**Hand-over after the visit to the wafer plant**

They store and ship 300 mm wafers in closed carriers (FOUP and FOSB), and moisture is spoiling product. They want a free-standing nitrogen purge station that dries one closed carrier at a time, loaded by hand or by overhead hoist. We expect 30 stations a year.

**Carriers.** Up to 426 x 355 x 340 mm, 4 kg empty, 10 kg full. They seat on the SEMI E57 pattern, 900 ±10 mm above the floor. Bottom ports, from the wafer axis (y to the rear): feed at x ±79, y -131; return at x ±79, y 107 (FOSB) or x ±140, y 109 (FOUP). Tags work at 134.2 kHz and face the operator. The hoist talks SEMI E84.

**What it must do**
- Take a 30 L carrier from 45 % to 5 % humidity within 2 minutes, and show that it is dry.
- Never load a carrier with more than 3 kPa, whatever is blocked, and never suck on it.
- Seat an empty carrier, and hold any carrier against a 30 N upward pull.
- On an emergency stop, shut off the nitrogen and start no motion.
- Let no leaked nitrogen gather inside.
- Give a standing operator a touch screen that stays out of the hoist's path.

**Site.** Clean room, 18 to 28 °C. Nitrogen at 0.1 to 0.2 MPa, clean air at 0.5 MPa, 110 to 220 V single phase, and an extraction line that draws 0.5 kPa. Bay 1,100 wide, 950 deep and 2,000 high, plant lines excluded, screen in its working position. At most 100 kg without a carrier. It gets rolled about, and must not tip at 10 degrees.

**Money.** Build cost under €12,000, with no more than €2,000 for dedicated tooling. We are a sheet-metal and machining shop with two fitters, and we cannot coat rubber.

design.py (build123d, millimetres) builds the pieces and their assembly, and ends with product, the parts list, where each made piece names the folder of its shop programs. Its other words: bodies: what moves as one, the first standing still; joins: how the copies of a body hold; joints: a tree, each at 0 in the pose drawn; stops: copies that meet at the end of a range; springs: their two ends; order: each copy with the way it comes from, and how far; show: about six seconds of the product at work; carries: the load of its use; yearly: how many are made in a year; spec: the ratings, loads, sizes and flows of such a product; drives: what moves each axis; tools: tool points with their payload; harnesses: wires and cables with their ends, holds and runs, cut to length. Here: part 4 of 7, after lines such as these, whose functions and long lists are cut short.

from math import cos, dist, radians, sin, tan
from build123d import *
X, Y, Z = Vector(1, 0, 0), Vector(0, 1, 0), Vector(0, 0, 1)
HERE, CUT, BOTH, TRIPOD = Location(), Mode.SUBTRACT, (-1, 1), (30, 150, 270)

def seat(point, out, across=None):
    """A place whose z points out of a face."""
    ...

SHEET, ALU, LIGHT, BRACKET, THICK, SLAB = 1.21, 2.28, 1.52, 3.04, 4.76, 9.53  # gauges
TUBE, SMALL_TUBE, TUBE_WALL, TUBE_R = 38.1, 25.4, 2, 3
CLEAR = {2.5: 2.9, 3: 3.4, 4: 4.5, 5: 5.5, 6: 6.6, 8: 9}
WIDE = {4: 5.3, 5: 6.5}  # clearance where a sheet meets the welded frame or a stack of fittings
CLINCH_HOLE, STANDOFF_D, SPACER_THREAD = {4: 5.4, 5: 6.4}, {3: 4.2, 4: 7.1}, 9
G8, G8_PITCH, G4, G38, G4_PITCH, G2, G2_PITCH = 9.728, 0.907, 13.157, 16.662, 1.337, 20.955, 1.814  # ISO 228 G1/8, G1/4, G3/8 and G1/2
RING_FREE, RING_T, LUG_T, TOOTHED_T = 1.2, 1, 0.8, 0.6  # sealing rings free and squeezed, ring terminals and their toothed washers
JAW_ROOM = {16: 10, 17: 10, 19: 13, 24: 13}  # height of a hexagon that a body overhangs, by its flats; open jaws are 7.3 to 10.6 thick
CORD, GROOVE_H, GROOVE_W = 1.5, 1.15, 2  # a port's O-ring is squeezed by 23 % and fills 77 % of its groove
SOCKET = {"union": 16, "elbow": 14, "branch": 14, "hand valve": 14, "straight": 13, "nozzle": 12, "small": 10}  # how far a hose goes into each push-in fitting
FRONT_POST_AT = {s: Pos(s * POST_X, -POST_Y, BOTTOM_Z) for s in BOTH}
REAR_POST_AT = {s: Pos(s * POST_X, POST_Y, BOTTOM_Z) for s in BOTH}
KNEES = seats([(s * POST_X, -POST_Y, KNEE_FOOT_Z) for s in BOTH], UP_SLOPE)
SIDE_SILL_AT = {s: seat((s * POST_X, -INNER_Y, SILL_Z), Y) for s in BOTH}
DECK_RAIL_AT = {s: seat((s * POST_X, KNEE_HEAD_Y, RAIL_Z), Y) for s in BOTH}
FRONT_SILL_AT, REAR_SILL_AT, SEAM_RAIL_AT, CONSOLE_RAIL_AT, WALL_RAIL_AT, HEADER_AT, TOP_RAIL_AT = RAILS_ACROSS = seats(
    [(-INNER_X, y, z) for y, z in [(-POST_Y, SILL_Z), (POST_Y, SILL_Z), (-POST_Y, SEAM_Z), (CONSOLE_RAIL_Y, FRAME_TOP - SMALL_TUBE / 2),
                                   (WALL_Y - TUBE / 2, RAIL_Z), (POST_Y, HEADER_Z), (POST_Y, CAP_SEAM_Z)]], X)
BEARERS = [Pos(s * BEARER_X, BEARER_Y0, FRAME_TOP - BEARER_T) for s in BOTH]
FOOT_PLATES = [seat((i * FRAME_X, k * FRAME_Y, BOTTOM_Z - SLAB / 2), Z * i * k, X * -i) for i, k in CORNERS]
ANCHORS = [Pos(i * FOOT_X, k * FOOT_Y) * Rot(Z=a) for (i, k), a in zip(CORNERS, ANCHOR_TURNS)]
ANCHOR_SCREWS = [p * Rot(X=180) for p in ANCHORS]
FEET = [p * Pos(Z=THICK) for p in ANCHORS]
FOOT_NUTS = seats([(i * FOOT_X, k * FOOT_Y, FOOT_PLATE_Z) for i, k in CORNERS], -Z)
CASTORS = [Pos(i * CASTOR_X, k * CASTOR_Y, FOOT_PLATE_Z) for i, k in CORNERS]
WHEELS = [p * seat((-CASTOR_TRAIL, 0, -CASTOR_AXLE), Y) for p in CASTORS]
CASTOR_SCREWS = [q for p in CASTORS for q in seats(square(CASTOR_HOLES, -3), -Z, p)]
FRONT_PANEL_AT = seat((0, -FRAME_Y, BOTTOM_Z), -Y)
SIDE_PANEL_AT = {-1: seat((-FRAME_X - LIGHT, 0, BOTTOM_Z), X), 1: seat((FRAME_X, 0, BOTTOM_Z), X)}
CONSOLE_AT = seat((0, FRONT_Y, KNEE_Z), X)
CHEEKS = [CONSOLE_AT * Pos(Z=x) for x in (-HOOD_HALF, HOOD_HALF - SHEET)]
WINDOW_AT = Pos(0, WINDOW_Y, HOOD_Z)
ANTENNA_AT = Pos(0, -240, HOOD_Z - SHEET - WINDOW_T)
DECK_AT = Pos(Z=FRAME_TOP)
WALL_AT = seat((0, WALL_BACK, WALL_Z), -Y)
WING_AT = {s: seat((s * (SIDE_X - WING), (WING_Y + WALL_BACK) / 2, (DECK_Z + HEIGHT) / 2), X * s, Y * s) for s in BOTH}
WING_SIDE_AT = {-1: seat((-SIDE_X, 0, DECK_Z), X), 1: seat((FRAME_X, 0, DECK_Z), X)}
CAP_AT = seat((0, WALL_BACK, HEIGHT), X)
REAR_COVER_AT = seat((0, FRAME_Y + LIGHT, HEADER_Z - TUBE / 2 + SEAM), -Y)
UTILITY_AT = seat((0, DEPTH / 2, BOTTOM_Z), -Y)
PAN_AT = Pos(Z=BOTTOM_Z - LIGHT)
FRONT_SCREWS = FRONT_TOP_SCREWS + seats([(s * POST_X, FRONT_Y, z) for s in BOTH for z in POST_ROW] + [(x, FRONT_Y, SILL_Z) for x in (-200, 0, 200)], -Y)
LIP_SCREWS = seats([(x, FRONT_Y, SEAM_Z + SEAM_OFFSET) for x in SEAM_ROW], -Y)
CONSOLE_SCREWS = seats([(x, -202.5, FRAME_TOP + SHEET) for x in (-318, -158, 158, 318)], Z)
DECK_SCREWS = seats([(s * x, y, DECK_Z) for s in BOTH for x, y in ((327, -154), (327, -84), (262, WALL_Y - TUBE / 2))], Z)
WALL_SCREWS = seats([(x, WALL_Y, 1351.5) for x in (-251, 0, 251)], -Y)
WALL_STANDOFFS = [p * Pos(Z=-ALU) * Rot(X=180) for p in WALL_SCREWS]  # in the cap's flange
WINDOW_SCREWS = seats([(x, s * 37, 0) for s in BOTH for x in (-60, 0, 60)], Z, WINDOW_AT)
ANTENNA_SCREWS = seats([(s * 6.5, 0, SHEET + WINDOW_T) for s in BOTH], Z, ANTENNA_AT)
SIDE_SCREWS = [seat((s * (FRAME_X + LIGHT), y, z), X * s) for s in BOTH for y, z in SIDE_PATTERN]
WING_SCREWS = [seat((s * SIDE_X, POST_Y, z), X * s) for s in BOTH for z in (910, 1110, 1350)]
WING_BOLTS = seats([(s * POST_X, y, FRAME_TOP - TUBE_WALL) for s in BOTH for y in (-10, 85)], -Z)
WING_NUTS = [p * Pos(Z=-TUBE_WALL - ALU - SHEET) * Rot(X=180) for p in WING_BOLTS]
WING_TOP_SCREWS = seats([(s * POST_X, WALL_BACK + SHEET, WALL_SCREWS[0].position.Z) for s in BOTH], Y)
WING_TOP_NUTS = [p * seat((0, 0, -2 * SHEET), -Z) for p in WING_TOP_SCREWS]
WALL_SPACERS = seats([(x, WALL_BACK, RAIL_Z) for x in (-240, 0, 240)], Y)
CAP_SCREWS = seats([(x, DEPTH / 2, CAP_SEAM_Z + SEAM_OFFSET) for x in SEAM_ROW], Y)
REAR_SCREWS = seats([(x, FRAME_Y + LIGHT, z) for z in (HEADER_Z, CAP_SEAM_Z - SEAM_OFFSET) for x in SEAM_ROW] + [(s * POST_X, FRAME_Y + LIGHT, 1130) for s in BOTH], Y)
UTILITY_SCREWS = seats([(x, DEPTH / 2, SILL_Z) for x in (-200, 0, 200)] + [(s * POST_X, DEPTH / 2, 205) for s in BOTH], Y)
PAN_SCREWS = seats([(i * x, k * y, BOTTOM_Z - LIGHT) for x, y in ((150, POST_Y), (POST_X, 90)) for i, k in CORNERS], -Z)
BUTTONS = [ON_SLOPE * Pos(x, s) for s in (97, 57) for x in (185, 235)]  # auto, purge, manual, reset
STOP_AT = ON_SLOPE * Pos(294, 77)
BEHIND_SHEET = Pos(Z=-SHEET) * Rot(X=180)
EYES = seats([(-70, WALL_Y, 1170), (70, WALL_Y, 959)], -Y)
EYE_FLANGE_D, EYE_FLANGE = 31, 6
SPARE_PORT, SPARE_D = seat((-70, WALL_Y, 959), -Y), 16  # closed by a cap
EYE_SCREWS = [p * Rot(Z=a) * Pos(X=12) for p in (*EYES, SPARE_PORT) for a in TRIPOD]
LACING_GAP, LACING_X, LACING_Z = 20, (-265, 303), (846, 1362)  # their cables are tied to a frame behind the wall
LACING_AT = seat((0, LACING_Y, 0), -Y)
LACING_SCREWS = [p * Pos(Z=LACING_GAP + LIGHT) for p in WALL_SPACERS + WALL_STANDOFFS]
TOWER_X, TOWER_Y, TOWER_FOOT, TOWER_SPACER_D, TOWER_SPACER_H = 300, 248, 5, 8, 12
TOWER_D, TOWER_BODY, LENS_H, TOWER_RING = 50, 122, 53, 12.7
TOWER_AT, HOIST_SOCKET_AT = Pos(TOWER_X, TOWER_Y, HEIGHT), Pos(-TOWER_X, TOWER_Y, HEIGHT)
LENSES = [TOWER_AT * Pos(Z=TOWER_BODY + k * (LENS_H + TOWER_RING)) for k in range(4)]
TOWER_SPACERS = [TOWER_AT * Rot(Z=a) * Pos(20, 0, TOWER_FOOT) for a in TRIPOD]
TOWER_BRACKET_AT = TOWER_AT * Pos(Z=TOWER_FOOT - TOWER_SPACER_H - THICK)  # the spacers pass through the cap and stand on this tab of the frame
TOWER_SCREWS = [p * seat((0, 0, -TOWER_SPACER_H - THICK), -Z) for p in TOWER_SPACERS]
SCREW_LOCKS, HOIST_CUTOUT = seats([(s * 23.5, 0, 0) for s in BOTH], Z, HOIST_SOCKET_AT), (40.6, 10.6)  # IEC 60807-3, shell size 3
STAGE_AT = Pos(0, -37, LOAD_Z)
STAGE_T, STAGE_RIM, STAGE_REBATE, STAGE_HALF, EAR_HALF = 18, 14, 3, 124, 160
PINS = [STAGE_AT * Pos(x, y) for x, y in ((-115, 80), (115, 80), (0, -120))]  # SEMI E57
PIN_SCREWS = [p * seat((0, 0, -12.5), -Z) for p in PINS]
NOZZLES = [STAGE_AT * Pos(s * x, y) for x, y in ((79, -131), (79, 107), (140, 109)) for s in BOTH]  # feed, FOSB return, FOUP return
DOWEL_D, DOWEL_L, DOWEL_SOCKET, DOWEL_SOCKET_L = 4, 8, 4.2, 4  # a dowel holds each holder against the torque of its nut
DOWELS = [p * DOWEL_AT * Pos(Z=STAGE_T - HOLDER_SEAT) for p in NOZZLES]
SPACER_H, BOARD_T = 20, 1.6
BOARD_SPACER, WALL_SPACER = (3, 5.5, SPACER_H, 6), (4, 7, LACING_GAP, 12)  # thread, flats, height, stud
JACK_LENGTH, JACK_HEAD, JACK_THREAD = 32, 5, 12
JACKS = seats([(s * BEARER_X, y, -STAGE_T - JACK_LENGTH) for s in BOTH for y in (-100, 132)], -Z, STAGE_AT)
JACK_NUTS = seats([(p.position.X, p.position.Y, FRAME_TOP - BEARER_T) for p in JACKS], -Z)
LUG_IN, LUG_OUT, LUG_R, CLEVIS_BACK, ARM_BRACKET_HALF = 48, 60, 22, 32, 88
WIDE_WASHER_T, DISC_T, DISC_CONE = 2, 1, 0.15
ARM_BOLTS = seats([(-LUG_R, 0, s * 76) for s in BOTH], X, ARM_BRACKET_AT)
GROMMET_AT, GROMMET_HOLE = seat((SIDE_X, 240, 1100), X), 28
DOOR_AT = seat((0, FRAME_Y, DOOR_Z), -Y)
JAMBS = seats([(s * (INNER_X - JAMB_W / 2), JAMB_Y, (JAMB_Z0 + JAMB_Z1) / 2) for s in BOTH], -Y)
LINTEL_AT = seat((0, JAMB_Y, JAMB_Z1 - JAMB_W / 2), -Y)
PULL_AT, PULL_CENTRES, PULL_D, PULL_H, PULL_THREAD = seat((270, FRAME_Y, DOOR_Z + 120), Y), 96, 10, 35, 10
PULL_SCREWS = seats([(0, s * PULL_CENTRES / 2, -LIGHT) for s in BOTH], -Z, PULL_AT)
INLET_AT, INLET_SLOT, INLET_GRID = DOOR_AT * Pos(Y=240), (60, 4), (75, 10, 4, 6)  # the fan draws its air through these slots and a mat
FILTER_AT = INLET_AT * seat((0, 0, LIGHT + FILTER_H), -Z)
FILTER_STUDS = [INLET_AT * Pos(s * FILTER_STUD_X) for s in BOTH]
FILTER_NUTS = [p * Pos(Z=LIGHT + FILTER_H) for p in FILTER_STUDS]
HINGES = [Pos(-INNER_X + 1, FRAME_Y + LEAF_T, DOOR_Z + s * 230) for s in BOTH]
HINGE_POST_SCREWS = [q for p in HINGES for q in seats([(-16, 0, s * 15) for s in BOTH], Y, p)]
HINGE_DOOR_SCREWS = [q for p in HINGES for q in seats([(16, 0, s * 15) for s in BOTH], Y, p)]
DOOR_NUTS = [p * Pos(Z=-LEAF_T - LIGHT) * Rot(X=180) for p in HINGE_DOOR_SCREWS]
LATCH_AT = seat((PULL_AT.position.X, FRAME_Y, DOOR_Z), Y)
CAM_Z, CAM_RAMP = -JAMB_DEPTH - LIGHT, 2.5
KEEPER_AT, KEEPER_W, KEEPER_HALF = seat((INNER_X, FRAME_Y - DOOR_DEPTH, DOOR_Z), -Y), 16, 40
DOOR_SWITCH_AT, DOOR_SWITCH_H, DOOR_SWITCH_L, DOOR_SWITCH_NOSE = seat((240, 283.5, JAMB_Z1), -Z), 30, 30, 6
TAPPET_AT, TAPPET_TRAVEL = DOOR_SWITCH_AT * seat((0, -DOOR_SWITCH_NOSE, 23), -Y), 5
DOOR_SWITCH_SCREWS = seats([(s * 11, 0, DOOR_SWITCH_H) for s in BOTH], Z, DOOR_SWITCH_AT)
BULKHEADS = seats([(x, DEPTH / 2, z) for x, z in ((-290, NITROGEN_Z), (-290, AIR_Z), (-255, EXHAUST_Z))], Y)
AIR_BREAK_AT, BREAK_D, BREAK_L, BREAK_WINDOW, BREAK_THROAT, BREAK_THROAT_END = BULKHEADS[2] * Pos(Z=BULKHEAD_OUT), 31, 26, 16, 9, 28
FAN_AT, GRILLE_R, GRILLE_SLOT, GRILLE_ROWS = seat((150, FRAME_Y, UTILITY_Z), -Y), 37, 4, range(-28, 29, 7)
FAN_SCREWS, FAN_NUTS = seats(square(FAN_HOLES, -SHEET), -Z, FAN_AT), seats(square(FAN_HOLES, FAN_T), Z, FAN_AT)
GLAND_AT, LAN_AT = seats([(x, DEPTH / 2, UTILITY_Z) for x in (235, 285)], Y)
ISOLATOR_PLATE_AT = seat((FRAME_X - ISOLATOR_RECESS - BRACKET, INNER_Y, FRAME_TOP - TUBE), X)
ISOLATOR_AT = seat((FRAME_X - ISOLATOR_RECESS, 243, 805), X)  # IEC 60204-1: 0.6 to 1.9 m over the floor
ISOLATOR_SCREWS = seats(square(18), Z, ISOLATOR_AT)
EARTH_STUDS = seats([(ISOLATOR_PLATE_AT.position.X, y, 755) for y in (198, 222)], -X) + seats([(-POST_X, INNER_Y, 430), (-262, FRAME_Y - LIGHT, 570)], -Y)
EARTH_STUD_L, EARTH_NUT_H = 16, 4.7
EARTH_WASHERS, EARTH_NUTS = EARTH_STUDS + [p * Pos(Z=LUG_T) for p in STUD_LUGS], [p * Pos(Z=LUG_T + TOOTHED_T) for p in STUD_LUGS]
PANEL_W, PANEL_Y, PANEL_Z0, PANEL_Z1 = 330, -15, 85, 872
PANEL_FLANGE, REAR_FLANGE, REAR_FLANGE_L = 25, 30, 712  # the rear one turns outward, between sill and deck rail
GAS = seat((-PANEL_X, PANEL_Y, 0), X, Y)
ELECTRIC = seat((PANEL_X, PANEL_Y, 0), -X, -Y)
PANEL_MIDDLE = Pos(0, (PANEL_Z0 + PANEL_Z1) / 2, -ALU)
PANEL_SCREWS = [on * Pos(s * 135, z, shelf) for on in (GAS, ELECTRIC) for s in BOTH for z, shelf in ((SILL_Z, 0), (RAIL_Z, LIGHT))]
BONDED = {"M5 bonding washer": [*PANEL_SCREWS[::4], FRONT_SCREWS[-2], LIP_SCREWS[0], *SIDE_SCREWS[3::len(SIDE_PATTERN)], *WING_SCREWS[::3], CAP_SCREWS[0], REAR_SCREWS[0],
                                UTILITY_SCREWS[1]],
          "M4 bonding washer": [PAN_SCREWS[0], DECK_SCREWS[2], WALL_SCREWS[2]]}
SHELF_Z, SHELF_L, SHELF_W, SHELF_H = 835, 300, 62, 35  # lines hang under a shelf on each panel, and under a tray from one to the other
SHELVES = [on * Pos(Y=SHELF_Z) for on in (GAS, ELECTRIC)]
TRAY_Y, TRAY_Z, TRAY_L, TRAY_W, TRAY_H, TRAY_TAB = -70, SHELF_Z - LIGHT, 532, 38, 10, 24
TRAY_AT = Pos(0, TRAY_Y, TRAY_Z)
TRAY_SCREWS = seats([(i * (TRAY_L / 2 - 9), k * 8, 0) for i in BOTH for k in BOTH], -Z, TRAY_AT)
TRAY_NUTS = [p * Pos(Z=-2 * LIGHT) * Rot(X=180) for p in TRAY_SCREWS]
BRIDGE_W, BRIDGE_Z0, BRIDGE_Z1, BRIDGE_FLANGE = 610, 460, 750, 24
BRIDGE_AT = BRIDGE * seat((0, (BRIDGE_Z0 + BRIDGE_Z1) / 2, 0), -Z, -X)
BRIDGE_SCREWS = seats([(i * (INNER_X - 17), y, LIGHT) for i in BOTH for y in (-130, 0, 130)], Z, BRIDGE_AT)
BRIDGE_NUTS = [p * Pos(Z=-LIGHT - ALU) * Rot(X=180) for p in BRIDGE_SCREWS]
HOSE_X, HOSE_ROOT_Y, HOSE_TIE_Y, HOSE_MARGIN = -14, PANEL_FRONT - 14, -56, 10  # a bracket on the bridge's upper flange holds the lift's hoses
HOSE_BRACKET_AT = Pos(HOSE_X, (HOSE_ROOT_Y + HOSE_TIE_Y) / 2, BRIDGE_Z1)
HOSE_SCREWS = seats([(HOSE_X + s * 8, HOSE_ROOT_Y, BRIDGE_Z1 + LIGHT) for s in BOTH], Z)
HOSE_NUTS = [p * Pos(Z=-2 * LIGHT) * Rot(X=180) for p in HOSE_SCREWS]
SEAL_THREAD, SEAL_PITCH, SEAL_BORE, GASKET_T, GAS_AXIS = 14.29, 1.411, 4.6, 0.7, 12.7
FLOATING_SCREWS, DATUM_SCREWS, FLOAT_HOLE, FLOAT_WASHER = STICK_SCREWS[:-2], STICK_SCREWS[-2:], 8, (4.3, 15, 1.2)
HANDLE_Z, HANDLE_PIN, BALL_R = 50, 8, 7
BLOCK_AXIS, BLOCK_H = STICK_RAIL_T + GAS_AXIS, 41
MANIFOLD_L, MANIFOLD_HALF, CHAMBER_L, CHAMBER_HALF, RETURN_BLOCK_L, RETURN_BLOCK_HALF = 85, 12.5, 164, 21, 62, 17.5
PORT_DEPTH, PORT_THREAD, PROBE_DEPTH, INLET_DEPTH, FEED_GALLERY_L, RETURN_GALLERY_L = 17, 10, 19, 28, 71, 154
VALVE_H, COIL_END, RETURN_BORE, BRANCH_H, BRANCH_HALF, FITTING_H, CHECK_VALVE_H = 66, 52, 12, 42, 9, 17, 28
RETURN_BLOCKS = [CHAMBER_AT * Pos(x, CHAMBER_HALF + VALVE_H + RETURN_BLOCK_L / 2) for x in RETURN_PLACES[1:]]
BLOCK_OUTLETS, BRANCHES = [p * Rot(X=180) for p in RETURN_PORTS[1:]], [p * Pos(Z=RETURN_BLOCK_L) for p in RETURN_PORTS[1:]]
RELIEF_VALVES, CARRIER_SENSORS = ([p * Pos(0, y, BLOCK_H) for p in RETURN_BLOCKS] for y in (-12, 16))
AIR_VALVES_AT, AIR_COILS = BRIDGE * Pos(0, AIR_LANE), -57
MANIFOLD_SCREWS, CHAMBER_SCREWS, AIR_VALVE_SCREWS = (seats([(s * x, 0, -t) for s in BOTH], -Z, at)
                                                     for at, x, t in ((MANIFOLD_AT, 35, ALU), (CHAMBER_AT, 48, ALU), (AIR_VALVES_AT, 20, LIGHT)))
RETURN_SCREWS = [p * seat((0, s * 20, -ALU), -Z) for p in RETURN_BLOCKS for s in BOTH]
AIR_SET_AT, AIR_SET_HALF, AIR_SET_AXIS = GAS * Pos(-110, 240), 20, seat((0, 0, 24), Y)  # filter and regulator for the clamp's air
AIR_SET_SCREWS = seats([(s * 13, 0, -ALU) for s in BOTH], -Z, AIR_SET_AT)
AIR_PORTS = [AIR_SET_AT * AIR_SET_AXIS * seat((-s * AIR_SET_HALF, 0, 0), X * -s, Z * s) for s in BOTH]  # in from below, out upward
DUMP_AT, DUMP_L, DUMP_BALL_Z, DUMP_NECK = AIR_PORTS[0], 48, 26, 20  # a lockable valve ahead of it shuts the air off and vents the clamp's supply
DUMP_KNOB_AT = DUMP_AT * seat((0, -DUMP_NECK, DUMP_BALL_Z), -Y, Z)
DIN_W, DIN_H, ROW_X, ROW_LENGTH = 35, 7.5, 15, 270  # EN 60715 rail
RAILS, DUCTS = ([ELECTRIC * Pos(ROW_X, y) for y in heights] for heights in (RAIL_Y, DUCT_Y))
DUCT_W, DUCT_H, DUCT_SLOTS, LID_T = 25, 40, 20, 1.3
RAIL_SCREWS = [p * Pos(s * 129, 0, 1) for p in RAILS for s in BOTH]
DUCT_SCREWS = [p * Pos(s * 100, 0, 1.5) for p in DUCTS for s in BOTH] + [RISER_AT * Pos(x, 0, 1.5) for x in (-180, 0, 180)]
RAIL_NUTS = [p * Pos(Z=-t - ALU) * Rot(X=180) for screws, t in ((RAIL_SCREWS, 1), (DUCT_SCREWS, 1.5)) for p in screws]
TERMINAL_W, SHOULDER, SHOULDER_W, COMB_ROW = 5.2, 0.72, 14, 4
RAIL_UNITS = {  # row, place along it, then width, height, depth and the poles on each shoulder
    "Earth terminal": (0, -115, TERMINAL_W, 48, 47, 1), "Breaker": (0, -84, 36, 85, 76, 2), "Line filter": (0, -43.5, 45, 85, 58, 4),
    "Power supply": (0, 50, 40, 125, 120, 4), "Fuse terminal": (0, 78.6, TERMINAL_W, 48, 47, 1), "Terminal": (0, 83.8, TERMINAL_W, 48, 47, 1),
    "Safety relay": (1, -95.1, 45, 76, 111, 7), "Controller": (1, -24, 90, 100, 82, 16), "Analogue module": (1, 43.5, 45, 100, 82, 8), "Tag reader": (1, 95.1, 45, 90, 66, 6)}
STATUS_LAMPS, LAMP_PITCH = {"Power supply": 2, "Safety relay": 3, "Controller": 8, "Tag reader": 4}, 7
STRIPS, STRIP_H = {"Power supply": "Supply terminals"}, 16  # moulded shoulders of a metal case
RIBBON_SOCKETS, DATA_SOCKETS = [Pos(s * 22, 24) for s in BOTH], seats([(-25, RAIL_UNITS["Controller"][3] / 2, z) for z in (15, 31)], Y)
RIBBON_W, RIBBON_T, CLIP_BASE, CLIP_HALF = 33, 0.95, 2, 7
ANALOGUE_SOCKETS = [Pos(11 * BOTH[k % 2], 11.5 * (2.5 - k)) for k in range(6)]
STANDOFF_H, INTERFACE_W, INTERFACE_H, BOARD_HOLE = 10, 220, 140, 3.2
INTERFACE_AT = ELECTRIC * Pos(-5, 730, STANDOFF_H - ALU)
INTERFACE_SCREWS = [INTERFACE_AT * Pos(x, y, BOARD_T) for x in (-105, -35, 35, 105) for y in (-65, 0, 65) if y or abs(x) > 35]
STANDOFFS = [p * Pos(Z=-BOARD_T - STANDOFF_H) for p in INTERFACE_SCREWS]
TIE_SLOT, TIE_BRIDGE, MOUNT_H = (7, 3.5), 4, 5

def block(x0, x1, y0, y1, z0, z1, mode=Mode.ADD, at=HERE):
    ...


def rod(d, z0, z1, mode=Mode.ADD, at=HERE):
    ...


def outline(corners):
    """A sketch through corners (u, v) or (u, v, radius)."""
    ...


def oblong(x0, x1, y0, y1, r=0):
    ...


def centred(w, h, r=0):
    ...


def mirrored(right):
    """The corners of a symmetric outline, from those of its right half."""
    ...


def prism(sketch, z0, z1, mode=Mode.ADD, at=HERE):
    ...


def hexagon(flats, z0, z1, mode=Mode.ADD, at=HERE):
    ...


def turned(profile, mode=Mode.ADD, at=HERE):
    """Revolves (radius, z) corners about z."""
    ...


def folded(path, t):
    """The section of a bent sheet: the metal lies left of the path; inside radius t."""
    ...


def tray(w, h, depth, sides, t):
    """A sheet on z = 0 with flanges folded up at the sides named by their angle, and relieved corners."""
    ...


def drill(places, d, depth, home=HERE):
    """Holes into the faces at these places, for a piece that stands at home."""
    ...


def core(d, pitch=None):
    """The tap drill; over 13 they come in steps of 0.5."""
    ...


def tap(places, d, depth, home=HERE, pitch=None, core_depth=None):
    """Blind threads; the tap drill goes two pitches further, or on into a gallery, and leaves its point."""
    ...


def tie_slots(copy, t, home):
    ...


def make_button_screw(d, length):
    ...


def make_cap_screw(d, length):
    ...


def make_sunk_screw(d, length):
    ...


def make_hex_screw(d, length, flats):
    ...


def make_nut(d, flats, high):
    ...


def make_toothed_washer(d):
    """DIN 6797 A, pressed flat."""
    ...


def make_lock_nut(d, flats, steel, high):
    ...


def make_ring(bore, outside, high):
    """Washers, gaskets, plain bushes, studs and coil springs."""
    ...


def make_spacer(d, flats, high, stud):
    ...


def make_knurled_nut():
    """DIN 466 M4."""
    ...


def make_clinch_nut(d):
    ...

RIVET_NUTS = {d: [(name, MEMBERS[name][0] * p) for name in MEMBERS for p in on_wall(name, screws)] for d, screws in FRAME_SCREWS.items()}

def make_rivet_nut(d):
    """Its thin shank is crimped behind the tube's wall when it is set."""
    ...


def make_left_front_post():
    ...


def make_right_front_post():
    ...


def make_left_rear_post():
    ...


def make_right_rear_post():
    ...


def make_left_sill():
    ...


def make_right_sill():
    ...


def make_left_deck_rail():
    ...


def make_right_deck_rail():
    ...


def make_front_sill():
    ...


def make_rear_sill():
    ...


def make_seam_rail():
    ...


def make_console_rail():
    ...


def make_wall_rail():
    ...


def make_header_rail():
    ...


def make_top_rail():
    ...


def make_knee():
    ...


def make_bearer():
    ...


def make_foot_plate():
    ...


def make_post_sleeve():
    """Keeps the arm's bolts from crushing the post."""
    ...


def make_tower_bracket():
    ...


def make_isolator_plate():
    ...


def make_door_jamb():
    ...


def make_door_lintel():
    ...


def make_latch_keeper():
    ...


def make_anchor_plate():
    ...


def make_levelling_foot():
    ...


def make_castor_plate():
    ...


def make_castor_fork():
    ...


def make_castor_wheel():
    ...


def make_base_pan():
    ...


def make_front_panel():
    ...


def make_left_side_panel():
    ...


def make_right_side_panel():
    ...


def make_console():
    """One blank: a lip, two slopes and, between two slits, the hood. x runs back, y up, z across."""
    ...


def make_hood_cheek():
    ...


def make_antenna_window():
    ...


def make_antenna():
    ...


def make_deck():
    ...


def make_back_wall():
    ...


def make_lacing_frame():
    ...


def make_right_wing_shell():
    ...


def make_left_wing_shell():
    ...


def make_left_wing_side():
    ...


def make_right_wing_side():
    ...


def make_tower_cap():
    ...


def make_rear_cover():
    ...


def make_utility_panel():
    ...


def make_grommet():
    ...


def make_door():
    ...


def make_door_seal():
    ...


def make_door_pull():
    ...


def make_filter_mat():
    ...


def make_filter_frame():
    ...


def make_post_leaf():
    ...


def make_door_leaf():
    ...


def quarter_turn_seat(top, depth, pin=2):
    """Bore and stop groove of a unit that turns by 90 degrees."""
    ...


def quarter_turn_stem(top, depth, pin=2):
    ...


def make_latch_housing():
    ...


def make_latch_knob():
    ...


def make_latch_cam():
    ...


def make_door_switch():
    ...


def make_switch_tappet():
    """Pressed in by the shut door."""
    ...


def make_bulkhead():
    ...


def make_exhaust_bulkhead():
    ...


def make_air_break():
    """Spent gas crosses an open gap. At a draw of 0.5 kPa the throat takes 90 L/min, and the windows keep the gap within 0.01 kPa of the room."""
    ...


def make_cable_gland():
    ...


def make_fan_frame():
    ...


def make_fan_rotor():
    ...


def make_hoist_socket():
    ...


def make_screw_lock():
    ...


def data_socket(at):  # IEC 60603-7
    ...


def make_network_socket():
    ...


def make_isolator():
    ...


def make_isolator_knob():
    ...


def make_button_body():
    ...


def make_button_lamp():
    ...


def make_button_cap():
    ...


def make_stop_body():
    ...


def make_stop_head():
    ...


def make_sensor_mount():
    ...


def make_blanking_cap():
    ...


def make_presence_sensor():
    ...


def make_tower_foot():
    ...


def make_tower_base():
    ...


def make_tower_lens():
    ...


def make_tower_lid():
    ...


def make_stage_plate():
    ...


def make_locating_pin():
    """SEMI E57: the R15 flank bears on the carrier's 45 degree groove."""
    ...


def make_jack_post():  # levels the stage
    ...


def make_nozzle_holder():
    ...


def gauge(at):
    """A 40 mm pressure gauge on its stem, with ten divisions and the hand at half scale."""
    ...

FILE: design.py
def make_return_block():
    home = RETURN_BLOCKS[0]
    with BuildPart() as part:
        block(-RETURN_BLOCK_HALF, RETURN_BLOCK_HALF, -RETURN_BLOCK_L / 2, RETURN_BLOCK_L / 2, 0, BLOCK_H)
        drill(BRANCHES[:1], core(G38, G4_PITCH), RETURN_BLOCK_L, home)
        drill([BRANCHES[0], BLOCK_OUTLETS[0]], G38, PORT_THREAD, home)
        tap(RELIEF_VALVES[:1], G38, PORT_THREAD, home, G4_PITCH, PORT_DEPTH)
        tap(CARRIER_SENSORS[:1], G8, 8, home, G8_PITCH, PORT_DEPTH)
        tap(RETURN_SCREWS[:2], 4, ALU + 7, home)
    return part.part


def port_stud(thread, stud, flats, high=8, at=HERE):
    """The hexagon seats on the port's face, and a groove under it holds the O-ring."""
    hexagon(flats, 0, high, at=at)
    rod(round(thread) + 2 * GROOVE_W, 0, GROOVE_H, CUT, at)
    rod(thread, -stud, GROOVE_H, at=at)


def make_hose_fitting(thread, stud, flats, high=FITTING_H):
    with BuildPart() as part:
        port_stud(thread, stud, flats, high - 5)
        rod(11, high - 5, high)
        rod(4, -stud, high, CUT)
        rod(6, high - SOCKET["straight"], high, CUT)
    return part.part


def make_branch_fitting():
    foot = JAW_ROOM[24]
    with BuildPart() as part:
        port_stud(G38, 8, 24, foot)
        prism(centred(4 * BRANCH_HALF, 18, 8), foot, BRANCH_H)
        rod(RETURN_BORE, -8, foot + 5, CUT)
        block(-13, 13, -5, 5, foot + 2, foot + 12, CUT)
        for d, depth in ((7.5, 22), (10, SOCKET["branch"])):
            drill([Pos(s * BRANCH_HALF, 0, BRANCH_H) for s in BOTH], d, depth)
    return part.part


def solenoid_valve(thread, flats, wide):
    """Body and coil on a swivel nipple, which is screwed in while they stand still."""
    port_stud(thread, 8, flats, JAW_ROOM[flats])
    prism(centred(wide, wide, 2), JAW_ROOM[flats], VALVE_H - JAW_ROOM[flats])
    prism(centred(28, 30, 4), wide / 2, COIL_END, at=seat((0, 0, VALVE_H / 2), X))


def make_return_valve():
    with BuildPart() as part:
        solenoid_valve(G38, 24, 32)
        port_stud(G38, 8, 24, JAW_ROOM[24], seat((0, 0, VALVE_H), -Z))
        rod(RETURN_BORE, -8, VALVE_H + 8, CUT)
    return part.part


def make_bypass_valve():
    with BuildPart() as part:
        solenoid_valve(G4, 19, 26)
        rod(24, VALVE_H - JAW_ROOM[19], VALVE_H)
        rod(8, -8, VALVE_H, CUT)
        rod(G4, VALVE_H - PORT_THREAD, VALVE_H, CUT)
    return part.part


def make_relief_valve(thread, stud, flats, d, bore):
    foot = JAW_ROOM[flats]
    with BuildPart() as part:
        port_stud(thread, stud, flats, foot)
        turned([(0, foot), (d / 2, foot), (d / 2, foot + d - 2, 2), (0, foot + d - 2)])
        rod(bore, -stud, foot + 6, CUT)
        drill([Rot(Z=a) * seat((d / 2, 0, foot + d / 2 + 2), X) for a in range(0, 360, 60)], 6, d / 5)
    return part.part


def make_probe(thread, flats, high, tip=0):
    """A screw-in gas sensor with an M8 socket on top."""
    with BuildPart() as part:
        if tip:
            rod(thread - 3, -tip, 0)
        port_stud(thread, 6.5, flats)
        rod(flats - 1, 8, high - 8)
        rod(8, high - 8, high)
    return part.part


def make_air_valves():
    with BuildPart() as part:
        block(-26, 26, -24, 24, 0, 20)
        for s in BOTH:
            block(s * 8 - 5.25, s * 8 + 5.25, AIR_COILS, 24, 20, 46)
            for y in (-22, -32):  # hand overrides, which also let the trapped air out
                rod(5, 46, 47.5, at=Pos(s * 8, y))
            for y in (-6, 10):
                rod(9, 46, 54, at=Pos(s * 8, y))
                drill([Pos(s * 8, y, 54)], 4, SOCKET["small"])
        supply = seat((26, 0, 11), X)
        rod(14, 0, 16, at=supply)
        drill([supply * Pos(Z=16)], 8, SOCKET["straight"])
        rod(12, 0, 20, at=seat((-26, 0, 11), -X))  # silencer
        drill(AIR_VALVE_SCREWS, 4, LIGHT + 8, AIR_VALVES_AT)
    return part.part


def make_air_regulator():
    with BuildPart() as part:
        prism(oblong(-AIR_SET_HALF, AIR_SET_HALF, -AIR_SET_HALF, AIR_SET_AXIS.position.Z, 3), -15, 15, at=AIR_SET_AXIS)
        turned([(0, 15), (17, 15), (14, 40), (15, 40), (15, 68, 3), (0, 68)], at=AIR_SET_AXIS)
        drill([AIR_SET_AXIS * Rot(Z=a) * Pos(16, 0, 68) for a in range(15, 360, 30)], 4, 22)  # the knob's flutes
        gauge(Pos(Z=52))
        drill(AIR_PORTS, G8, 8, AIR_SET_AT)
        drill(AIR_PORTS, 5, AIR_SET_HALF, AIR_SET_AT)
        drill(AIR_SET_SCREWS, 4, ALU + 8, AIR_SET_AT)
    return part.part


def make_dump_valve():
    knob = DUMP_AT.inverse() * DUMP_KNOB_AT
    with BuildPart() as neck:
        rod(22, -DUMP_NECK, 0)
        quarter_turn_seat(0, DUMP_NECK)
    with BuildPart() as part:
        port_stud(G8, 6, 17, JAW_ROOM[17])
        prism(centred(26, 26, 2), JAW_ROOM[17], DUMP_L)
        rod(22, -DUMP_NECK, 0, CUT, knob)
        add(knob * neck.part)
        with Locations((0, 0, DUMP_BALL_Z)):
            Sphere(BALL_R + 0.03, mode=CUT)
        rod(SEAL_BORE, -6, DUMP_L, CUT)
        rod(G8, DUMP_L - 8, DUMP_L, CUT)
        rod(SEAL_BORE, 0, 13, CUT, seat((0, 0, DUMP_BALL_Z), X))  # vent
    return part.part


def make_dump_knob():
    """A quarter turn closes the inlet and opens the outlet to the vent."""
    with BuildPart() as part:
        rod(24, 0, 6)
        prism(centred(38, 8, 3), 6, 20)
        rod(7, -4, 4, CUT, seat((12, 0, 13), Y))  # padlock eye
        quarter_turn_stem(0, DUMP_NECK)
        with Locations((0, 0, -DUMP_NECK)):
            Sphere(BALL_R)
        for out in (X, -X, Y):
            rod(SEAL_BORE if out.X else SEAL_BORE - 0.6, 0, 2 * BALL_R, CUT, seat((0, 0, -DUMP_NECK), out))
    return part.part


def make_filter_bowl():
    with BuildPart() as part:
        turned([(0, -15), (18, -15), (17, -75, 10), (4, -75), (4, -88), (0, -88)], at=AIR_SET_AXIS)
    return part.part


def make_swivel_elbow(thread, stud, flats, hose, mouth):
    reach, _, high = mouth.position
    with BuildPart() as part:
        port_stud(thread, stud, flats)
        rod(hose + 3, 8, high + hose / 2 + 4)
        rod(hose + 6, -reach, 0, at=mouth)
        rod(0.7 * thread, -stud, high + hose / 2, CUT)
        drill([mouth], 0.75 * hose, reach)
        drill([mouth], hose, SOCKET["elbow"])
    return part.part


def inner_panel(copy, on, turn, holes):
    """A Z section; turn puts the inward flange at the front."""
    half, high, section = PANEL_W / 2, PANEL_Z1 - PANEL_Z0, Rot(Z=turn) * Plane.XZ.location
    prism(folded([(-half, PANEL_FLANGE), (-half, 0), (half - 2 * ALU, 0)], ALU), -high / 2, high / 2, at=section)
    prism(folded([(0, 0), (half - ALU, 0), (half - ALU, ALU - REAR_FLANGE)], ALU), -REAR_FLANGE_L / 2, REAR_FLANGE_L / 2, at=section)
    for places, d in [(PANEL_SCREWS, WIDE[5]), (BRIDGE_NUTS, CLINCH_HOLE[4])] + holes:
        drill(places, d, 5, on * PANEL_MIDDLE)
    tie_slots(copy, ALU, on * PANEL_MIDDLE)


def make_gas_panel():
    with BuildPart() as part:
        inner_panel("Gas panel-1", GAS, 0, [(DATUM_SCREWS + CHAMBER_SCREWS + AIR_SET_SCREWS, CLEAR[4]), (RETURN_SCREWS, WIDE[4]), (FLOATING_SCREWS + MANIFOLD_SCREWS, FLOAT_HOLE)])
    return part.part


def make_cable_bridge():
    with BuildPart() as part:
        tray(BRIDGE_W, BRIDGE_Z1 - BRIDGE_Z0, BRIDGE_FLANGE, (90, 270), LIGHT)
        drill(BRIDGE_SCREWS + AIR_VALVE_SCREWS, CLEAR[4], LIGHT, BRIDGE_AT)
        drill(HOSE_NUTS, CLINCH_HOLE[4], LIGHT, BRIDGE_AT)
        tie_slots("Cable bridge-1", LIGHT, BRIDGE_AT)
    return part.part


def make_hose_bracket():
    with BuildPart() as part:
        tray(TRAY_W, HOSE_TIE_Y - HOSE_ROOT_Y + 2 * HOSE_MARGIN, TRAY_H, (0, 180), LIGHT)
        drill(HOSE_SCREWS, CLEAR[4], LIGHT, HOSE_BRACKET_AT)
        tie_slots("Hose bracket-1", LIGHT, HOSE_BRACKET_AT)
    return part.part


def make_lacing_shelf():
    """It has the holes and slots of both its places."""
    with BuildPart() as part:
        prism(folded([(0, SHELF_W), (0, 0), (SHELF_H, 0)], LIGHT), -SHELF_L / 2, SHELF_L / 2, at=Plane.YZ.location)
        drill(PANEL_SCREWS, WIDE[5], LIGHT, SHELVES[0])
        for k, home in enumerate(SHELVES, 1):
            drill(TRAY_NUTS, CLINCH_HOLE[4], LIGHT, home)
            tie_slots(f"Lacing shelf-{k}", LIGHT, home)
    return part.part


def make_stage_tray():
    with BuildPart() as part:
        tray(TRAY_L - 2 * TRAY_TAB, TRAY_W, TRAY_H, (90, 270), LIGHT)
        prism(centred(TRAY_L, TRAY_W - 8, 3), 0, LIGHT)
        drill(TRAY_SCREWS, CLEAR[4], LIGHT, TRAY_AT)
        tie_slots("Stage tray-1", LIGHT, TRAY_AT)
    return part.part


# ================================================================ electric panel
def make_electric_panel():
    with BuildPart() as part:
        inner_panel("Electric panel-1", ELECTRIC, 180, [(RAIL_NUTS, CLINCH_HOLE[4]), ([p * Rot(X=180) for p in STANDOFFS], STANDOFF_D[3])])
    return part.part

def make_din_rail():
    section = mirrored([(13.5, 0), (13.5, DIN_H - 1), (DIN_W / 2, DIN_H - 1), (DIN_W / 2, DIN_H), (12.5, DIN_H), (12.5, 1)])
    with BuildPart() as part:
        prism(outline(section), -ROW_LENGTH / 2, ROW_LENGTH / 2, at=Plane.YZ.location)
        drill(RAIL_SCREWS[:2], CLEAR[4], 1, RAILS[0])
    return part.part


def wire_entry(name, side, pole):
    """Where a wire enters a rail unit from above (1) or below (-1); poles count from the rear."""
    _, _, wide, high, deep, poles = RAIL_UNITS[name]
    return seat(((pole - 0.5) * wide / poles - wide / 2, side * high / 2, SHOULDER * deep - 9), Y * side)


def screw_terminals(name, sides):
    entries = [wire_entry(name, s, k + 1) for k in range(RAIL_UNITS[name][5]) for s in sides]
    drill(entries, 3.4, 9)
    drill([Pos((p * Pos(Z=-7)).position + Z * 9) for p in entries], 3.6, 4)


def shoulder_strip(name, side, mode):
    _, _, wide, high, deep, _ = RAIL_UNITS[name]
    block(-wide / 2, wide / 2, side * (high / 2 - SHOULDER_W), side * high / 2, SHOULDER * deep - STRIP_H, SHOULDER * deep, mode)


def rail_case(name):
    """A case that hooks behind the rail's lips, with a row of screw terminals on each shoulder."""
    _, _, wide, high, deep, _ = RAIL_UNITS[name]
    hook = [(DIN_W / 2, DIN_H), (DIN_W / 2, DIN_H - 1), (DIN_W / 2 - 2, DIN_H - 1), (DIN_W / 2, 3.5)]
    section = mirrored(hook + [(high / 2, 3.5), (high / 2, SHOULDER * deep), (high / 2 - SHOULDER_W, SHOULDER * deep), (high / 2 - SHOULDER_W, deep)])
    prism(outline(section), -wide / 2, wide / 2, at=Plane.YZ.location)
    if name in STRIPS:
        for s in BOTH:
            shoulder_strip(name, s, CUT)
    else:
        screw_terminals(name, BOTH)
    if name in STATUS_LAMPS:
        with Locations((0, SHOULDER_W + 8 - high / 2, deep)), GridLocations(LAMP_PITCH, 0, STATUS_LAMPS[name], 1):
            Cylinder(1.5, 2)
    return Pos(Z=deep)


def make_terminal_strip(name):
    with BuildPart() as part:
        shoulder_strip(name, -1, Mode.ADD)
        screw_terminals(name, [-1])
    return part.part


def make_rail_unit(name):
    with BuildPart() as part:
        rail_case(name)
    return part.part


def make_terminal():
    with BuildPart() as part:
        front = rail_case("Terminal")
        drill([front * Pos(Y=s * COMB_ROW) for s in BOTH], 2, 12)
    return part.part


def make_fuse_terminal():
    with BuildPart() as part:
        front = rail_case("Fuse terminal")
        drill([front * Pos(Y=-COMB_ROW)], 2, 12)
        prism(outline([(-2, 0), (10, 0), (10, 24), (12, 24), (12, 28, 1), (-4, 28, 1), (-4, 24), (-2, 24)]), -TERMINAL_W / 2, TERMINAL_W / 2, at=front * Plane.YZ.location)  # fuse carrier
    return part.part


def make_jumper_comb():
    with BuildPart() as part:
        block(-2, 6 * TERMINAL_W + 2, -1.5, 1.5, 0, 4)
        for k in range(4):
            rod(2, -11, 0, at=Pos(2 * k * TERMINAL_W))
    return part.part


def make_end_clamp():
    with BuildPart() as part:
        prism(outline(mirrored([(DIN_W / 2, DIN_H), (DIN_W / 2, DIN_H - 1), (DIN_W / 2 - 2, DIN_H - 1), (DIN_W / 2, 3.5), (22, 3.5), (22, 20), (12, 35)])), -3, 3, at=Plane.YZ.location)
        rod(4, 28, 35, CUT)
    return part.part


def make_breaker():
    with BuildPart() as part:
        front = rail_case("Breaker")
        block(-15, 15, 2, 9, 0, 9, at=front)  # toggle
    return part.part


def make_power_supply():
    with BuildPart() as part:
        rail_case("Power supply")
        for z in range(16, 61, 8):  # vents
            for s in BOTH:
                block(-15, 15, s * 60, s * 65, z, z + 4, CUT)
    return part.part


def make_controller():
    with BuildPart() as part:
        front = rail_case("Controller")
        for p in RIBBON_SOCKETS:
            prism(centred(38, 6.4), -7, 0, CUT, front * p)
        for p in DATA_SOCKETS:
            data_socket(p)
    return part.part


def make_analogue_module():
    with BuildPart() as part:
        front = rail_case("Analogue module")
        for p in ANALOGUE_SOCKETS:
            prism(centred(20.5, 11.3), -7, 0, CUT, front * p)
    return part.part


def make_tag_reader():
    with BuildPart() as part:
        rod(6.35, 0, 8, at=rail_case("Tag reader"))  # SMA jack
    return part.part


def make_duct(length, home, junctions=()):
    half = DUCT_W / 2
    section = mirrored([(half, 0), (half, DUCT_H - 2), (half + 0.6, DUCT_H - 2), (half, DUCT_H), (half - 1.5, DUCT_H), (half - 1.5, 1.5)])
    with BuildPart() as part:
        prism(outline(section), -length / 2, length / 2, at=Plane.YZ.location)
        with Locations((0, 0, DUCT_H)), GridLocations(DUCT_SLOTS, 0, int(length / DUCT_SLOTS) - 1, 1):
            Box(8, 2 * DUCT_W, 2 * (DUCT_H - 10), mode=CUT)
        for x in junctions:  # fingers broken out where another duct joins
            block(x - 14, x + 14, -DUCT_W, 0, 10, DUCT_H, CUT)
        drill(DUCT_SCREWS, CLEAR[4], 1.5, home)
    return part.part


def make_duct_lid(length):
    half = DUCT_W / 2
    section = mirrored([(half + 0.6, DUCT_H), (half + 0.6, DUCT_H - 2), (half + 0.1, DUCT_H - 2), (half + 0.7, DUCT_H - 5), (half + 1.8, DUCT_H - 5), (half + 1.8, DUCT_H + LID_T)])
    with BuildPart() as part:
        prism(outline(section), -length / 2, length / 2, at=Plane.YZ.location)
    return part.part


def make_tie_mount():
    with BuildPart() as part:
        prism(centred(19, 19, 1.5), 0, 1.5)
        block(-5, 5, -3, 3, 1.5, MOUNT_H)
        block(-2.6, 2.6, -3, 3, 1.5, 3.5, CUT)
    return part.part


def make_ribbon_clip():
    half, top = RIBBON_W / 2 + 0.5, CLIP_BASE + RIBBON_T
    with BuildPart() as part:
        prism(centred(2 * half + 7, 2 * CLIP_HALF, 1.5), 0, CLIP_BASE)
        prism(centred(2 * half + 5, CLIP_HALF, 1), CLIP_BASE, top + 2)
        block(-half, half, -CLIP_HALF, CLIP_HALF, CLIP_BASE, top, CUT)
    return part.part


def make_interface_board():
    with BuildPart() as part:
        prism(centred(INTERFACE_W, INTERFACE_H, 2), 0, BOARD_T)
        drill(INTERFACE_SCREWS, BOARD_HOLE, BOARD_T, INTERFACE_AT)
    return part.part


def copies(piece, places, shift=HERE):
    return [p * shift * piece for p in places]


def skin_screws(screw, places):
    return [p * Pos(Z=TOOTHED_T * any(p in washers for washers in BONDED.values())) * screw for p in places]


if __name__ == "__main__":
    m5x12, m4x8, m4x10, m4x12, m3x6, m3x8 = (make_button_screw(*size) for size in ((5, 12), (4, 8), (4, 10), (4, 12), (3, 6), (3, 8)))
    cap_m3, cap_m4, wide_washer, lens = make_cap_screw(3, 10), make_cap_screw(4, 12), make_ring(8.4, 24, WIDE_WASHER_T), make_tower_lens()
    nut_m16, nut_m22, lamp, in_groove = make_nut(16, 24, 8), make_nut(22, 27, 4), make_button_lamp(), Pos(Z=GROOVE_H / 2)
    assembly = Compound(children=[
        FRONT_POST_AT[-1] * make_left_front_post(),  # Left front post-1
        FRONT_POST_AT[1] * make_right_front_post(),  # Right front post-1
        REAR_POST_AT[-1] * make_left_rear_post(),  # Left rear post-1
        REAR_POST_AT[1] * make_right_rear_post(),  # Right rear post-1
        *copies(make_knee(), KNEES),  # Knee
        SIDE_SILL_AT[-1] * make_left_sill(),  # Left sill-1
        SIDE_SILL_AT[1] * make_right_sill(),  # Right sill-1
        DECK_RAIL_AT[-1] * make_left_deck_rail(),  # Left deck rail-1
        DECK_RAIL_AT[1] * make_right_deck_rail(),  # Right deck rail-1
        FRONT_SILL_AT * make_front_sill(),  # Front sill-1
        REAR_SILL_AT * make_rear_sill(),  # Rear sill-1
        SEAM_RAIL_AT * make_seam_rail(),  # Seam rail-1
        CONSOLE_RAIL_AT * make_console_rail(),  # Console rail-1
        WALL_RAIL_AT * make_wall_rail(),  # Wall rail-1
        HEADER_AT * make_header_rail(),  # Header rail-1
        TOP_RAIL_AT * make_top_rail(),  # Top rail-1
        *copies(make_bearer(), BEARERS),  # Bearer
        *copies(make_foot_plate(), FOOT_PLATES),  # Foot plate
        *copies(make_door_jamb(), JAMBS),  # Door jamb
        LINTEL_AT * make_door_lintel(),  # Door lintel-1
        ISOLATOR_PLATE_AT * make_isolator_plate(),  # Isolator plate-1
        *copies(make_ring(0, 5, EARTH_STUD_L), EARTH_STUDS[:3]),  # Weld stud
        KEEPER_AT * make_latch_keeper(),  # Latch keeper-1
        TOWER_BRACKET_AT * make_tower_bracket(),  # Tower bracket-1
        *copies(make_post_sleeve(), ARM_BOLTS, Pos(Z=LUG_R - CLEVIS_BACK - TUBE)),  # Post sleeve
        *copies(make_rivet_nut(4), [p for _, p in RIVET_NUTS[4]]),  # M4 rivet nut
        *copies(make_rivet_nut(5), [p for _, p in RIVET_NUTS[5]]),  # M5 rivet nut
        *copies(make_levelling_foot(), FEET),  # Levelling foot
        *copies(make_nut(12, 18, 10.8), FOOT_NUTS),  # Foot nut
        *copies(make_anchor_plate(), ANCHORS),  # Anchor plate
        *copies(make_sunk_screw(5, 12), ANCHOR_SCREWS),  # Anchor screw
        *copies(make_castor_plate(), CASTORS),  # Castor plate
        *copies(make_castor_fork(), CASTORS),  # Castor fork
        *copies(make_castor_wheel(), WHEELS),  # Castor wheel
        *copies(make_button_screw(6, 12), CASTOR_SCREWS),  # Castor screw
        PAN_AT * make_base_pan(),  # Base pan-1
        *skin_screws(m4x12, PAN_SCREWS),  # Pan screw

        FRONT_PANEL_AT * make_front_panel(),  # Front panel-1
        *skin_screws(m5x12, FRONT_SCREWS),  # Front screw
        SIDE_PANEL_AT[-1] * make_left_side_panel(),  # Left side panel-1
        SIDE_PANEL_AT[1] * make_right_side_panel(),  # Right side panel-1
        *skin_screws(m5x12, SIDE_SCREWS),  # Side screw
        CONSOLE_AT * make_console(),  # Console-1
        *copies(make_hood_cheek(), CHEEKS),  # Hood cheek
        *skin_screws(m5x12, LIP_SCREWS),  # Lip screw
        *copies(m4x12, CONSOLE_SCREWS),  # Console screw
        WINDOW_AT * make_antenna_window(),  # Antenna window-1
        *copies(m3x8, WINDOW_SCREWS),  # Window screw
        ANTENNA_AT * make_antenna(),  # Antenna-1
        *copies(make_sunk_screw(3, 16), ANTENNA_SCREWS),  # Antenna screw
        *copies(make_button_body(), BUTTONS),  # Button body
        *copies(make_button_cap(), BUTTONS),  # Button cap
        BUTTONS[0] * lamp,  # Green lamp ring-1
        *copies(lamp, BUTTONS[1:3]),  # Clear lamp ring
        BUTTONS[3] * lamp,  # Blue lamp ring-1
        *copies(make_nut(19, 22, 3), BUTTONS, BEHIND_SHEET),  # Button nut
        STOP_AT * make_stop_body(),  # Emergency stop body-1
        STOP_AT * make_stop_head(),  # Emergency stop button-1
        *copies(nut_m22, [STOP_AT, LAN_AT], BEHIND_SHEET),  # Panel nut
        LATCH_AT * seat((0, 0, -LIGHT), -Z) * nut_m22,  # Panel nut-3
        DECK_AT * make_deck(),  # Deck-1
        *skin_screws(m4x12, DECK_SCREWS),  # Deck screw
        WALL_AT * make_back_wall(),  # Back wall-1
        *skin_screws(m4x8, WALL_SCREWS),  # Wall screw
        *copies(make_spacer(*WALL_SPACER), WALL_SPACERS),  # Wall spacer
        LACING_AT * make_lacing_frame(),  # Lacing frame-1
        *copies(m4x8, LACING_SCREWS),  # Lacing screw
        *copies(make_sensor_mount(), EYES),  # Sensor mount
        *copies(make_button_screw(2.5, 8), EYE_SCREWS),  # Mount screw
        *copies(make_presence_sensor(), EYES),  # Presence sensor
        *copies(make_nut(8, 13, 4), EYES, seat((0, 0, -ALU - EYE_FLANGE), -Z)),  # Sensor nut
        SPARE_PORT * make_blanking_cap(),  # Blanking cap-1
        WING_AT[-1] * make_left_wing_shell(),  # Left wing shell-1
        WING_AT[1] * make_right_wing_shell(),  # Right wing shell-1
        WING_SIDE_AT[-1] * make_left_wing_side(),  # Left wing side-1
        WING_SIDE_AT[1] * make_right_wing_side(),  # Right wing side-1
        *copies(make_clinch_nut(5), WING_NUTS),  # Shell clinch nut
        *copies(make_cap_screw(5, 10), WING_BOLTS),  # Shell bolt
        *copies(make_clinch_nut(4), WING_TOP_NUTS),  # Wing clinch nut
        *copies(make_hex_screw(4, 8, 7), WING_TOP_SCREWS),  # Wing top screw
        *skin_screws(m5x12, WING_SCREWS),  # Upper side screw
        GROMMET_AT * make_grommet(),  # Grommet-1
        CAP_AT * make_tower_cap(),  # Tower cap-1
        *copies(make_ring(4, STANDOFF_D[4], LACING_GAP), WALL_STANDOFFS),  # Wall standoff
        *skin_screws(m5x12, CAP_SCREWS),  # Top screw
        HOIST_SOCKET_AT * make_hoist_socket(),  # Hoist socket-1
        *copies(make_screw_lock(), SCREW_LOCKS),  # Screw lock
        TOWER_AT * make_tower_foot(),  # Signal foot-1
        *copies(make_ring(4.2, TOWER_SPACER_D, TOWER_SPACER_H), TOWER_SPACERS, Pos(Z=-TOWER_SPACER_H)),  # Signal spacer
        TOWER_AT * make_tower_base(),  # Signal base-1
        LENSES[0] * lens,  # Blue lens-1
        LENSES[1] * lens,  # Amber lens-1
        LENSES[2] * lens,  # Green lens-1
        LENSES[3] * lens,  # Red lens-1
        *copies(make_ring(0, TOWER_D, TOWER_RING), LENSES[:3], Pos(Z=LENS_H)),  # Signal ring
        LENSES[3] * Pos(Z=LENS_H) * make_tower_lid(),  # Signal top-1
        *copies(make_button_screw(4, 25), TOWER_SCREWS),  # Signal screw
        REAR_COVER_AT * make_rear_cover(),  # Rear cover-1
        *skin_screws(m5x12, REAR_SCREWS),  # Rear screw

        UTILITY_AT * make_utility_panel(),  # Utility panel-1
        *skin_screws(m5x12, UTILITY_SCREWS),  # Utility screw
        *copies(make_bulkhead(), BULKHEADS[:2]),  # Bulkhead
        *copies(nut_m16, BULKHEADS[:2], BEHIND_SHEET),  # Bulkhead nut
        BULKHEADS[2] * make_exhaust_bulkhead(),  # Exhaust bulkhead-1
        AIR_BREAK_AT * make_air_break(),  # Air break-1
        BULKHEADS[2] * BEHIND_SHEET * make_nut(28, 34, 5),  # Exhaust nut-1
        GLAND_AT * make_cable_gland(),  # Cable gland-1
        GLAND_AT * BEHIND_SHEET * make_nut(16, 22, 5),  # Gland nut-1
        EARTH_STUDS[3] * Pos(Z=-LIGHT) * make_ring(0, 5, EARTH_STUD_L),  # Earth stud-1
        *copies(make_toothed_washer(5), EARTH_WASHERS),  # Toothed washer
        *copies(make_toothed_washer(5), BONDED["M5 bonding washer"]),  # M5 bonding washer
        *copies(make_toothed_washer(4), BONDED["M4 bonding washer"]),  # M4 bonding washer
        *copies(make_nut(5, 8, EARTH_NUT_H), EARTH_NUTS),  # Earth nut
        FAN_AT * make_fan_frame(),  # Fan frame-1
        FAN_AT * make_fan_rotor(),  # Fan rotor-1
        *copies(make_button_screw(4, 35), FAN_SCREWS),  # Fan screw
        *copies(make_lock_nut(4, 7, 3.2, 5), FAN_NUTS),  # Fan nut
        LAN_AT * make_network_socket(),  # Network socket-1
        ISOLATOR_AT * make_isolator(),  # Isolator-1
        ISOLATOR_AT * make_isolator_knob(),  # Isolator knob-1
        *copies(m4x10, ISOLATOR_SCREWS),  # Isolator screw
        DOOR_AT * make_door(),  # Door-1
        *copies(make_clinch_nut(5), DOOR_NUTS),  # Door clinch nut
        DOOR_AT * make_door_seal(),  # Door seal-1
        *copies(make_ring(0, 4, 20), FILTER_STUDS),  # Filter stud
        INLET_AT * make_filter_mat(),  # Filter mat-1
        FILTER_AT * make_filter_frame(),  # Filter frame-1
        *copies(make_knurled_nut(), FILTER_NUTS),  # Filter nut
        *copies(make_post_leaf(), HINGES),  # Post leaf
        *copies(make_door_leaf(), HINGES),  # Door leaf
        *copies(make_sunk_screw(5, 16), HINGE_POST_SCREWS),  # Post leaf screw
        *copies(make_sunk_screw(5, 12), HINGE_DOOR_SCREWS),  # Door leaf screw
        LATCH_AT * make_latch_housing(),  # Latch housing-1
        LATCH_AT * make_latch_knob(),  # Latch knob-1
        LATCH_AT * make_latch_cam(),  # Latch cam-1
        LATCH_AT * seat((0, 0, CAM_Z - 4), -Z) * m4x8,  # Cam screw-1
        DOOR_SWITCH_AT * make_door_switch(),  # Door switch-1
        *copies(make_cap_screw(4, 40), DOOR_SWITCH_SCREWS),  # Switch screw
        TAPPET_AT * make_switch_tappet(),  # Switch tappet-1
        PULL_AT * make_door_pull(),  # Door pull-1
        *copies(m4x10, PULL_SCREWS),  # Pull screw

        STAGE_AT * make_stage_plate(),  # Stage plate-1
        *copies(make_jack_post(), JACKS),  # Jack post
        *copies(make_nut(JACK_THREAD, 18, 6), JACK_NUTS),  # Jack nut
        *copies(make_cap_screw(5, 40), JACKS),  # Stage screw
        *copies(make_locating_pin(), PINS),  # Locating pin
        *copies(cap_m4, PIN_SCREWS),  # Pin screw
        *copies(make_ring(0, DOWEL_D, DOWEL_L), DOWELS, Pos(Z=-DOWEL_L - 0.3)),  # Holder dowel
        *copies(make_nozzle_holder(), NOZZLES),  # Nozzle holder
        *copies(nut_m16, NOZZLES, seat((0, 0, -STAGE_T), -Z)),  # Holder nut
